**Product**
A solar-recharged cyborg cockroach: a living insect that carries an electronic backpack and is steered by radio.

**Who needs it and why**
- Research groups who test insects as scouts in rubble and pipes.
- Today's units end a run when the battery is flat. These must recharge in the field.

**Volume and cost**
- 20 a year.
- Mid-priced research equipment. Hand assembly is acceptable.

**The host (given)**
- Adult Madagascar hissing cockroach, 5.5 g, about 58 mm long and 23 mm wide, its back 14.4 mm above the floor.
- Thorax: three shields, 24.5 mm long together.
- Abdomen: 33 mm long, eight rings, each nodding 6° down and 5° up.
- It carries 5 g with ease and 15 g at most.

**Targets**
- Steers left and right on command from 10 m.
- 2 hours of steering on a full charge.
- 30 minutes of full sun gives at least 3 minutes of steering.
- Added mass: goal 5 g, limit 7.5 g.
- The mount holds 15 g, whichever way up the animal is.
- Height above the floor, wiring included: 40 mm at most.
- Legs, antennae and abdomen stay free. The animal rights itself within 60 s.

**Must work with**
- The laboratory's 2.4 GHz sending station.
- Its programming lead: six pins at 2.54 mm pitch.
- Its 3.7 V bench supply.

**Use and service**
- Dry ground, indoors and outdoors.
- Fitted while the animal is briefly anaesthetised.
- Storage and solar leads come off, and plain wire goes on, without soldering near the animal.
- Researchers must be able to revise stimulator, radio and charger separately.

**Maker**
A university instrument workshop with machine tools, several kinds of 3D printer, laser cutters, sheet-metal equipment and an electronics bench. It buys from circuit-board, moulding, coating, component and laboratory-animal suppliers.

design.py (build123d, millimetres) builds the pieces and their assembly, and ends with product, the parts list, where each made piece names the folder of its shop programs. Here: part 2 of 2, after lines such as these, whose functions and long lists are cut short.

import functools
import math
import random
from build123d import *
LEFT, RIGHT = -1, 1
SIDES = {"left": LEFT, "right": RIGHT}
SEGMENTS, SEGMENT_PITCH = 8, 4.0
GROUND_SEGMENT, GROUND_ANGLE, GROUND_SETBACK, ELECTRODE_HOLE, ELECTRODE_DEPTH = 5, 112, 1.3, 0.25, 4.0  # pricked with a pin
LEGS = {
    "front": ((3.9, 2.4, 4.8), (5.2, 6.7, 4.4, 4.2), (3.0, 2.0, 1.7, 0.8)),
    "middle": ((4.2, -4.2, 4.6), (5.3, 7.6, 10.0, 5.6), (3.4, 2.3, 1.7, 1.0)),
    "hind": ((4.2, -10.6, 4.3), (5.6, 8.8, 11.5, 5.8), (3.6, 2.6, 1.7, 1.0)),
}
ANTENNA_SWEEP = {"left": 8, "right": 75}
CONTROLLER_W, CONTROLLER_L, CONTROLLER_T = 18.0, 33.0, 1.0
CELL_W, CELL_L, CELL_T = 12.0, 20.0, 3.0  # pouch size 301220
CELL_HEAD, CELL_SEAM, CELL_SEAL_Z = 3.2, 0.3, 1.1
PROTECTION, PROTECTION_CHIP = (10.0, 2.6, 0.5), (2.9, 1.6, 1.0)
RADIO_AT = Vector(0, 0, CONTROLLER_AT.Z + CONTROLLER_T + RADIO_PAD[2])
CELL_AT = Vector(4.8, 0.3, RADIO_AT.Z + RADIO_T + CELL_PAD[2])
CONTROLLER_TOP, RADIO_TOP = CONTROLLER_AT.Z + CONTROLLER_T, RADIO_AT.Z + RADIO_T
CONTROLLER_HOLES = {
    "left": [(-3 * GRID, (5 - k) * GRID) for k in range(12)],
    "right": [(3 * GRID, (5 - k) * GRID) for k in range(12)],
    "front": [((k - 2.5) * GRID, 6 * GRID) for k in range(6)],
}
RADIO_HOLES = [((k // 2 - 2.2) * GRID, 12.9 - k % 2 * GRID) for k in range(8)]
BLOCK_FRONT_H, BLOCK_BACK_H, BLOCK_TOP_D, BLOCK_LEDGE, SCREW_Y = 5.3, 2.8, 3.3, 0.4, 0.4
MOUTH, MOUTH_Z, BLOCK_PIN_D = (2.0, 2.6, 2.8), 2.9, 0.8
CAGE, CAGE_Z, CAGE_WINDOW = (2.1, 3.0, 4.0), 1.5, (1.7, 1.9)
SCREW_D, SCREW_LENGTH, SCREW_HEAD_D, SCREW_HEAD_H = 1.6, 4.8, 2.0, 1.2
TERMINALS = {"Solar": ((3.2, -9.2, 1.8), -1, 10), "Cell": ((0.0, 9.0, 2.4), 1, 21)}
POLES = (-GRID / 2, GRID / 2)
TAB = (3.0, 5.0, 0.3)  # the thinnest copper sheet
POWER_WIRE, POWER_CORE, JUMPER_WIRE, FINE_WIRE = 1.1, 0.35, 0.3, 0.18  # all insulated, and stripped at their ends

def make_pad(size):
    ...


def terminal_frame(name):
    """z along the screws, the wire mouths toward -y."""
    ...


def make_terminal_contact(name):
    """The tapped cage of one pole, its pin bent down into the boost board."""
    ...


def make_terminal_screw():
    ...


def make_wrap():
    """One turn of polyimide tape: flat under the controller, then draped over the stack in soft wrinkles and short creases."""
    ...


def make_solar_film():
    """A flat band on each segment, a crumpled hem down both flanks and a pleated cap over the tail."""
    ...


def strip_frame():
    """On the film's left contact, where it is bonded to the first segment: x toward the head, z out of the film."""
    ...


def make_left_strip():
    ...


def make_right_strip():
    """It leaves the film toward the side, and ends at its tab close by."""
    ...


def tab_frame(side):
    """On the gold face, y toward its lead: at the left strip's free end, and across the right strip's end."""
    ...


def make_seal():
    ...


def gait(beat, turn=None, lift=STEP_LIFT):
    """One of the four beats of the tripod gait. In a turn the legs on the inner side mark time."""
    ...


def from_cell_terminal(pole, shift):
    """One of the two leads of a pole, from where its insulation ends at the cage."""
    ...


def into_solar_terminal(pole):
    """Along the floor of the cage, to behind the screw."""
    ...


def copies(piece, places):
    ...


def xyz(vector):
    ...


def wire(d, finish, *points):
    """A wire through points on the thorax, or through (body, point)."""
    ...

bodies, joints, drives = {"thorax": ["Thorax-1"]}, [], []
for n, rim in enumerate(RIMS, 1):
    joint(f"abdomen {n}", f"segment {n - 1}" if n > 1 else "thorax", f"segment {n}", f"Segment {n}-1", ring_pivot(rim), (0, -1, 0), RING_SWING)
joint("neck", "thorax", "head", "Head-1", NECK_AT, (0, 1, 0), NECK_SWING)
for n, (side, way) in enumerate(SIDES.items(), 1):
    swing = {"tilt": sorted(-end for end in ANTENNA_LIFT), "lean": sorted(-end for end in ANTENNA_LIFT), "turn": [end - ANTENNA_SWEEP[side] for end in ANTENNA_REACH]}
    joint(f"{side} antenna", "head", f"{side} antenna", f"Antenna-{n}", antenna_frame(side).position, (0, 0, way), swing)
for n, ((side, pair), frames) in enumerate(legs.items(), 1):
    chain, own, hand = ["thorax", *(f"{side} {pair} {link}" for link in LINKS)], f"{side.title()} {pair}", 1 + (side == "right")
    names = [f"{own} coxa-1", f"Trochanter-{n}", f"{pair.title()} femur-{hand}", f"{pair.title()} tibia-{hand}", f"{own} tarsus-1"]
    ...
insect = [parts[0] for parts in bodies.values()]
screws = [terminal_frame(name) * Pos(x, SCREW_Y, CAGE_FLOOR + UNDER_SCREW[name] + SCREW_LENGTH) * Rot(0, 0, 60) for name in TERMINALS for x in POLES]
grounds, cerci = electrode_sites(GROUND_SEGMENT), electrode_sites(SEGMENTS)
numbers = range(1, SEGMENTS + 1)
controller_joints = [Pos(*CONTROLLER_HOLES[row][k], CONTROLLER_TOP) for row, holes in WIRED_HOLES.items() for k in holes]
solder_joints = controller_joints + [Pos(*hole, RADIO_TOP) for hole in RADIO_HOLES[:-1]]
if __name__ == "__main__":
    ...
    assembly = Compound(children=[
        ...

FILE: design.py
        *copies(make_terminal_contact("Solar"), [terminal_frame("Solar") * Pos(x, 0, 0) for x in POLES]),  # Solar terminal contact
        *copies(make_terminal_contact("Cell"), [terminal_frame("Cell") * Pos(x, 0, 0) for x in POLES]),  # Cell terminal contact
        *copies(make_terminal_screw(), screws),  # Terminal screw
        make_wrap(),  # Tape wrap-1
        make_solar_film(),  # Solar film-1
        strip_frame() * make_left_strip(),  # Left contact strip-1
        make_right_strip(),  # Right contact strip-1
        *copies(make_pad(TAB), [tab_frame(side) for side in SIDES]),  # Contact tab
        *copies(make_seal(), [site.location for site in grounds + cerci]),  # Wax bead
    ])

    slings = [["Solar film-1", "segment 1", f"segment {SEGMENTS}"]]
    bodies["segment 1"] += ["Solar film-1", "Left contact strip-1", "Right contact strip-1", "Contact tab-1", "Contact tab-2"]
    bodies[f"segment {GROUND_SEGMENT}"] += ["Wax bead-1", "Wax bead-2"]
    bodies[f"segment {SEGMENTS}"] += ["Wax bead-3", "Wax bead-4"]
    joins = [
        *(["Solar film-1", f"Segment {n}-1", "glue"] for n in (1, SEGMENTS)),
        ["Saddle-1", "Thorax-1", "glue"],
        ["Controller board-1", "Saddle-1", "glue"],
        *([f"Radio pad-{n}", face, "glue"] for n in (1, 2) for face in ("Controller board-1", "Radio board-1")),
        *([f"Cell pad-{n}", face, "glue"] for n in (1, 2) for face in ("Radio board-1", "Battery-1")),
        ["Cell guard-1", "Battery-1", "glue"],
        *(["Boost pad-1", face, "glue"] for face in ("Cell guard-1", "Boost board-1")),
        *([f"Solder joint-{n + 1}", "Controller board-1" if n < len(controller_joints) else "Radio board-1", "solder"] for n in range(len(solder_joints))),
        ["Crystal-1", "Radio board-1", "solder"],
        *([part, "Boost board-1", "solder"] for part in ("Inductor-1", "Trimmer-1", "Charge resistor-1")),
        *([f"{name} terminal contact-{n}", "Boost board-1", "solder"] for name in TERMINALS for n in (1, 2)),
        ["Tape wrap-1", "Controller board-1", "glue"],
        *([f"{side.title()} contact strip-1", other, "glue"] for n, side in enumerate(SIDES, 1) for other in ("Solar film-1", f"Contact tab-{n}")),
        *([f"Wax bead-{n}", f"Segment {GROUND_SEGMENT if n < 3 else SEGMENTS}-1", "glue"] for n in range(1, 5)),
    ]

    def lay(*names):
        return {"put": list(names), "from": [0, 0, 1], "travel": 25}

    # The wires are soldered on as the stack grows, and the trimmer is set to 4.2 V before the wrap covers it.
    # The insect comes whole. It sleeps under carbon dioxide while electrodes, film and saddle go on, and recovers before the cell is connected.
    order = [
        {"put": insect},
        lay("Solar film-1"),
        *({"put": [f"Wax bead-{n}"], "in_place": "poured"} for n in range(1, 5)),
        {"group": "boost", "steps": [
            {"put": ["Boost board-1"]},
            lay("Inductor-1", "Trimmer-1", "Charge resistor-1"),
            lay("Terminal block-1", "Solar terminal contact-1", "Solar terminal contact-2", "Terminal screw-1", "Terminal screw-2"),
            lay("Terminal block-2", "Cell terminal contact-1", "Cell terminal contact-2", "Terminal screw-3", "Terminal screw-4"),
        ]},
        {"group": "stack", "steps": [
            {"put": ["Controller board-1"]},
            lay("Radio pad-1", "Radio pad-2"),
            lay("Radio board-1"),
            *({"put": [f"Solder joint-{n + 1}"], "in_place": "poured"} for n in range(len(solder_joints))),
            lay("Crystal-1", "Cell pad-1", "Cell pad-2"),
            lay("Battery-1", "Protection strip-1", "End tape-1"),
            lay("Cell guard-1"),
            lay("Boost pad-1"),
            lay("@boost"),
            {"put": ["Tape wrap-1"], "in_place": "wound"},
        ]},
        lay("Saddle-1"),
        lay("@stack"),
        {"put": ["Left contact strip-1"], "from": xyz(Plane(strip_frame()).z_dir), "travel": 15},
        {"put": ["Right contact strip-1"], "from": [1, 0, 0], "travel": 15},
        *({"put": [f"Contact tab-{n}"], "from": xyz(Plane(tab_frame(side)).z_dir), "travel": 3} for n, side in enumerate(SIDES, 1)),
    ]

    def made(name, material, finish, **more):
        return {name: {"folder": name.lower().replace(" ", "_"), "material": material, "finish": finish, **more}}

    def host(name, finish, grams):
        return {name: {"bought": "live Madagascar hissing cockroach, adult, moved by its own muscles", "material": "chitin", "finish": finish, "grams": grams}}

    # One animal of 5.5 g, shared out by the volume of its parts.
    black, brown = "#1d1412 plastic", "#5a2c14 plastic"
    pieces = host("Thorax", black, 2.0) | host("Head", black, 0.076) | host("Antenna", brown, 0.002) | host("Trochanter", black, 0.0012)
    for n, grams in zip(numbers, (0.44, 0.46, 0.46, 0.45, 0.42, 0.37, 0.31, 0.22)):
        pieces |= host(f"Segment {n}", brown, grams)
    for pair, (coxa, femur, tibia, tarsus) in zip(LEGS, ((0.018, 0.008, 0.005, 0.0012), (0.02, 0.011, 0.011, 0.002), (0.022, 0.014, 0.013, 0.002))):
        pieces |= host(f"{pair.title()} femur", black, femur) | host(f"{pair.title()} tibia", black, tibia)
        for side in SIDES:
            pieces |= host(f"{side.title()} {pair} coxa", black, coxa) | host(f"{side.title()} {pair} tarsus", black, tarsus)
    battery = "lithium polymer pouch cell 3.7 V 40 mAh, with protection circuit"
    # Module and contact strips are vacuum-coated to order by a thin-film maker
    solar = "organic solar module 2.1 V 17 mW, one parylene film of 4 micrometres with three cells in series and gold tracks"
    strip = "polyimide foil strip, gold-coated all round, under 1 ohm"
    terminal = "screw terminal block, 2 poles, 2.54 pitch, 6 A"
    tapped = {"male": False, "d": SCREW_D, "pitch": 0.35, "from": [0, SCREW_Y, CAGE_Z + CAGE[2]], "to": [0, SCREW_Y, MOUTH_Z + CAGE_WINDOW[1] / 2]}
    pieces |= {
        **made("Saddle", "resin", "light grey plastic"),
        **made("Controller board", "FR4", "#23418c plastic"),
        **made("Radio board", "FR4", "black plastic"),
        **made("Boost board", "FR4", "#2f7355 plastic"),
        **made("Radio pad", "foam", "dark grey foam"),
        **made("Cell pad", "foam", "dark grey foam"),
        **made("Boost pad", "foam", "dark grey foam"),
        **made("Cell guard", "PET", "white plastic"),
        **made("Contact tab", "copper", "#e2cdb8 tin"),
        "Solar film": {"bought": solar, "finish": "#46556e chrome", "material": "PET", "grams": 0.005, "flexible": True},
        **{f"{side.title()} contact strip": {"bought": strip, "finish": "#b98a28 gold", "material": "PET", "grams": grams, "flexible": True} for side, grams in zip(SIDES, (0.008, 0.003))},
        "Solder joint": {"bought": "solder SAC305", "finish": "tin", "grams": 0.004},
        "Crystal": {"bought": "quartz crystal 16 MHz, HC-49S", "finish": "nickel", "grams": 0.45},
        "Battery": {"bought": battery, "finish": "aluminium", "grams": 1.0},
        "Protection strip": {"bought": battery, "finish": "#2f7355 plastic", "grams": 0.06},
        "End tape": {"bought": battery, "finish": "#d8b81c plastic", "material": "PET", "grams": 0.01},
        "Inductor": {"bought": "power inductor 2.2 uH 2 A, 4 x 4 x 1.8", "finish": "dark grey plastic", "grams": 0.12},
        "Trimmer": {"bought": "trimmer 500 kohm, 3 mm, surface mount", "finish": "nickel", "grams": 0.03},
        "Charge resistor": {"bought": "axial resistor 22 ohm 0.125 W, size 0204", "finish": "#cf9a62 paint", "grams": 0.06},
        "Terminal block": {"bought": terminal, "finish": "#4f9be8 plastic", "material": "PA6", "grams": 0.18},
        **{f"{name} terminal contact": {"bought": terminal, "finish": "nickel", "material": "brass C260", "grams": 0.11, "threads": [tapped]} for name in TERMINALS},
        "Terminal screw": {"bought": terminal, "finish": "zinc steel", "grams": 0.09, "threads": [{**tapped, "male": True, "from": [0, 0, 0], "to": [0, 0, -SCREW_LENGTH]}]},
        "Tape wrap": {"bought": "polyimide adhesive tape, 10 wide", "finish": "#b45200 clear", "material": "PET", "grams": 0.05, "flexible": True},
        "Wax bead": {"bought": "beeswax", "finish": "#d9c58a plastic", "grams": 0.001},
    }

    def header(row, k, above=0.0):
        return Vector(*CONTROLLER_HOLES[row][k], CONTROLLER_TOP + above)

    def under_radio(k, below=0.0):
        return Vector(*RADIO_HOLES[k], RADIO_AT.Z - below)

    def jumper(k, row, hole, lane, below):
        """From a hole of the radio, along a lane under its edge, to a hole of the controller."""
        start, end, x = under_radio(k), header(row, hole), SIDES[row] * lane
        run = [(x, y, start.Z - below) for y in (9.0, 7.0, 4.0, 0.0, -3.5, -6.0, -8.5, -11.0) if y > end.Y + 1]
        return wire(JUMPER_WIRE, "silver", start, start + (SIDES[row] * 0.5, -0.8, -below), *run, end)

    def implanted(number, site):
        return [(f"segment {number}", site.offset(out).origin) for out in (0.9, 0, 0.2 - ELECTRODE_DEPTH)]

    def signal_electrode(way):
        """Its bare end lies in the cercus, on the nerve."""
        return implanted(SEGMENTS, cerci[way > 0])

    def ground_electrode(way):
        return implanted(GROUND_SEGMENT, grounds[way > 0])

    tabs = {side: [("segment 1", (tab_frame(side) * Pos(0, y, TAB[2] + FINE_WIRE / 2 + rise)).position) for y, rise in ((1.0, 0), (3.0, 0.4))] for side in SIDES}
    cell_leads = [[CELL_AT + (x, CELL_L / 2 + ahead, CELL_SEAL_Z + PROTECTION[2] + POWER_WIRE / 2) for ahead in (1.5, -0.6)] for x in (-4.5, 0)]

    # Rails: solar 2.1 V open, 0.96 V at least under load, 17 mW in full sun: film, gold strips, tabs and fine leads to the solar terminal.
    # Charge 4.2 V, about 3 mA: boost board, through the charge resistor and past the shunt charger, to the cell terminal.
    # Cell 3.7 V, 40 mAh, behind its protection strip: one red and black pair to the cell terminal, a second on to the controller's RAW and GND.
    # Steering takes 20 mA. On a stop command, or after 10 s without any, the outputs go low and processor and radio power down.
    # In this standby the watchdog wakes them to listen for 5 ms each second: 0.1 mA, and 0.15 mA for regulator and converter.
    # So the sun charges the cell with 2.75 mA: half an hour gives 1.4 mAh, or 4 minutes of steering.
    # There is no switch or stop button. For storage the controller's red lead, which is then dead, is taken out; the cell stays clamped to its charger.
    # 3.3 V, 150 mA at most: the controller's regulator feeds its processor, and the radio (14 mA) by two jumpers.
    # Radio: enable on D7, select on D8 (orange), SPI on D11 to D13.
    # Stimulus 3.3 V, 50 Hz, 0.3 mA: D9 to the left cercus, D10 to the right, through 1 kohm and the insect's tissue, and back by that side's ground wire.
    # The electrode wires arch free of the film, with slack for the abdomen's full droop and side bend together.
    cables = [
        wire(POWER_WIRE, "black plastic", *from_cell_terminal(0, -0.6), (1.6, 9.0, 33.8), (-1.5, 12.3, 33.5), (-4.6, 14.8, 32.8), (-6.3, 16.8, 30.0), (-4.3, 16.6, 26.2), (-1.2, 14.4, 24.3), *cell_leads[0]),
        wire(POWER_WIRE, "#d0323c plastic", *from_cell_terminal(1, 0.6), (7.8, 9.6, 34.3), (9.2, 12.8, 34.4), (8.8, 16.8, 31.8), (7.5, 18.3, 28.0), (5.6, 15.6, 24.4), *cell_leads[1]),
        wire(POWER_WIRE, "black plastic", *from_cell_terminal(0, 0.6), (4.6, 10.0, 33.7), (7.1, 11.4, 33.7), (9.4, 11.2, 31.0), (11.2, 11.0, 26.0), (11.3, 10.6, 20.5), (9.6, 10.2, 18.0), header("right", 1, 0.5)),
        wire(POWER_WIRE, "#d0323c plastic", *from_cell_terminal(1, -0.6), (6.2, 6.2, 32.8), (7.2, 4.2, 31.3), (9.9, 3.2, 29.6), (12.5, 2.3, 26.7), (13.8, 1.2, 23.2), (14.2, 3.0, 19.8), (12.8, 8.5, 17.9), (10.5, 12.0, 17.6), header("right", 0, 0.5)),
        wire(1.0, "#e0913c plastic", under_radio(3, 0.4), (-5.4, 9.2, 18.0), (-7.4, 6.0, 18.1), (-7.6, 1.0, 18.1), (-7.7, -10.0, 18.1), header("left", 10, 0.5)),
        jumper(0, "left", 3, 6.7, 0.3),
        jumper(1, "right", 3, 6.9, 0.3),
        jumper(2, "left", 9, 6.4, 0.3),
        jumper(4, "right", 8, 6.5, 0.3),
        jumper(5, "right", 10, 5.7, 0.3),
        jumper(6, "right", 9, 6.1, 0.3),
        wire(FINE_WIRE, "silver", header("left", 11), (-7.7, -17.5, 17.6), ("segment 2", (-8.7, -23.5, 17.4)), ("segment 4", (-11.4, -28.3, 16.5)), ("segment 5", (-13.7, -32.6, 15.3)), ("segment 6", (-12.7, -37.7, 15.0)), ("segment 7", (-10.3, -42.3, 13.5)), ("segment 8", (-8.8, -46.1, 10.0)), ("segment 8", (-7.1, -45.8, 5.9)), *signal_electrode(LEFT)),
        wire(FINE_WIRE, "silver", header("right", 11), (6.5, -18.2, 17.8), ("segment 2", (5.7, -25.1, 17.0)), ("segment 4", (7.0, -29.7, 16.1)), ("segment 5", (9.5, -33.1, 14.8)), ("segment 6", (7.9, -38.3, 13.7)), ("segment 7", (6.5, -43.3, 12.1)), ("segment 8", (5.6, -46.9, 9.4)), ("segment 8", (6.6, -45.9, 5.8)), *signal_electrode(RIGHT)),
        wire(FINE_WIRE, "silver", header("left", 3), (-6.6, 3.0, 18.1), (-6.4, -11.0, 18.2), (-4.2, -15.9, 18.0), ("segment 2", (-5.7, -19.6, 16.5)), ("segment 3", (-9.7, -22.4, 14.0)), ("segment 4", (-12.9, -25.6, 9.5)), ("segment 5", (-13.2, -29.0, 6.4)), *ground_electrode(LEFT)),
        wire(FINE_WIRE, "silver", header("right", 1, -CONTROLLER_T), (9.0, 9.0, 14.8), (13.4, -2.0, 14.6), (13.8, -15.0, 13.6), ("segment 3", (14.6, -23.0, 9.2)), ("segment 5", (14.0, -29.0, 5.8)), *ground_electrode(RIGHT)),
        wire(FINE_WIRE, "silver", *tabs["left"], (-13.2, -6.5, 23.0), (-10.8, 1.2, 29.0), (-8.5, 3.1, 32.5), (-5.5, 2.6, 34.8), (-1.0, 0.9, 35.5), (3.0, -1.5, 34.0), (5.8, -6.5, 32.4), (6.7, -11.5, 32.2), *into_solar_terminal(1)),
        wire(FINE_WIRE, "silver", *tabs["right"], (13.2, -10.6, 15.0), (12.6, -10.2, 19.5), (12.4, -10.8, 25.0), (11.8, -11.0, 31.0), (10.0, -12.4, 32.2), *into_solar_terminal(0)),
    ]

    def feelers(left, right, lift):
        """Both sweep forward; one rises as the other sinks."""
        pose = {f"{side} antenna.turn": sweep - ANTENNA_SWEEP[side] for side, sweep in zip(SIDES, (left, right))}
        return pose | {f"{side} antenna.lean": -15 - way * lift for side, way in SIDES.items()}

    def flinch(turn):
        """At a pulse the abdomen lifts at its root and swings into the turn, and the head looks that way."""
        way = SIDES.get(turn, 0)
        return {"neck.tilt": 15 * way, "neck.lean": -10 * abs(way), "neck.turn": 6 * way, "abdomen 1.tilt": 3 * way, "abdomen 1.lean": 2 * abs(way)}

    show = [{"move": feelers(95, 95, 0), "seconds": 0.4}, {"move": gait(1, lift=0), "seconds": 0.6}]
    for turn, sweep in ((None, (70, 100, 12)), (None, (100, 70, -12)), ("right", (100, 60, 8)), ("right", (85, 70, -8)), ("left", (60, 100, 8)), ("left", (85, 85, -8))):
        for beat in (2, 3, 0, 1):
            body = flinch(turn) | feelers(*sweep) if beat == 3 else {}
            show.append({"move": gait(beat, turn) | body, "seconds": 0.22, "steady": True})

    product = {
        "name": "Solar-charged cyborg cockroach",
        "yearly": 20,
        "pieces": pieces,
        "bodies": bodies,
        "joins": joins,
        "joints": joints,
        "slings": slings,
        "drives": drives,
        "balances": True,
        "cables": cables,
        "order": order,
        "show": show,
        "carries": [{"on": ["Saddle-1"], "newtons": 0.15}],
        "spec": {"grams": 12, "volts": 3.7, "run_hours": 2},  # the mass is an estimate: 5.5 g of insect and 6.5 g of backpack
    }
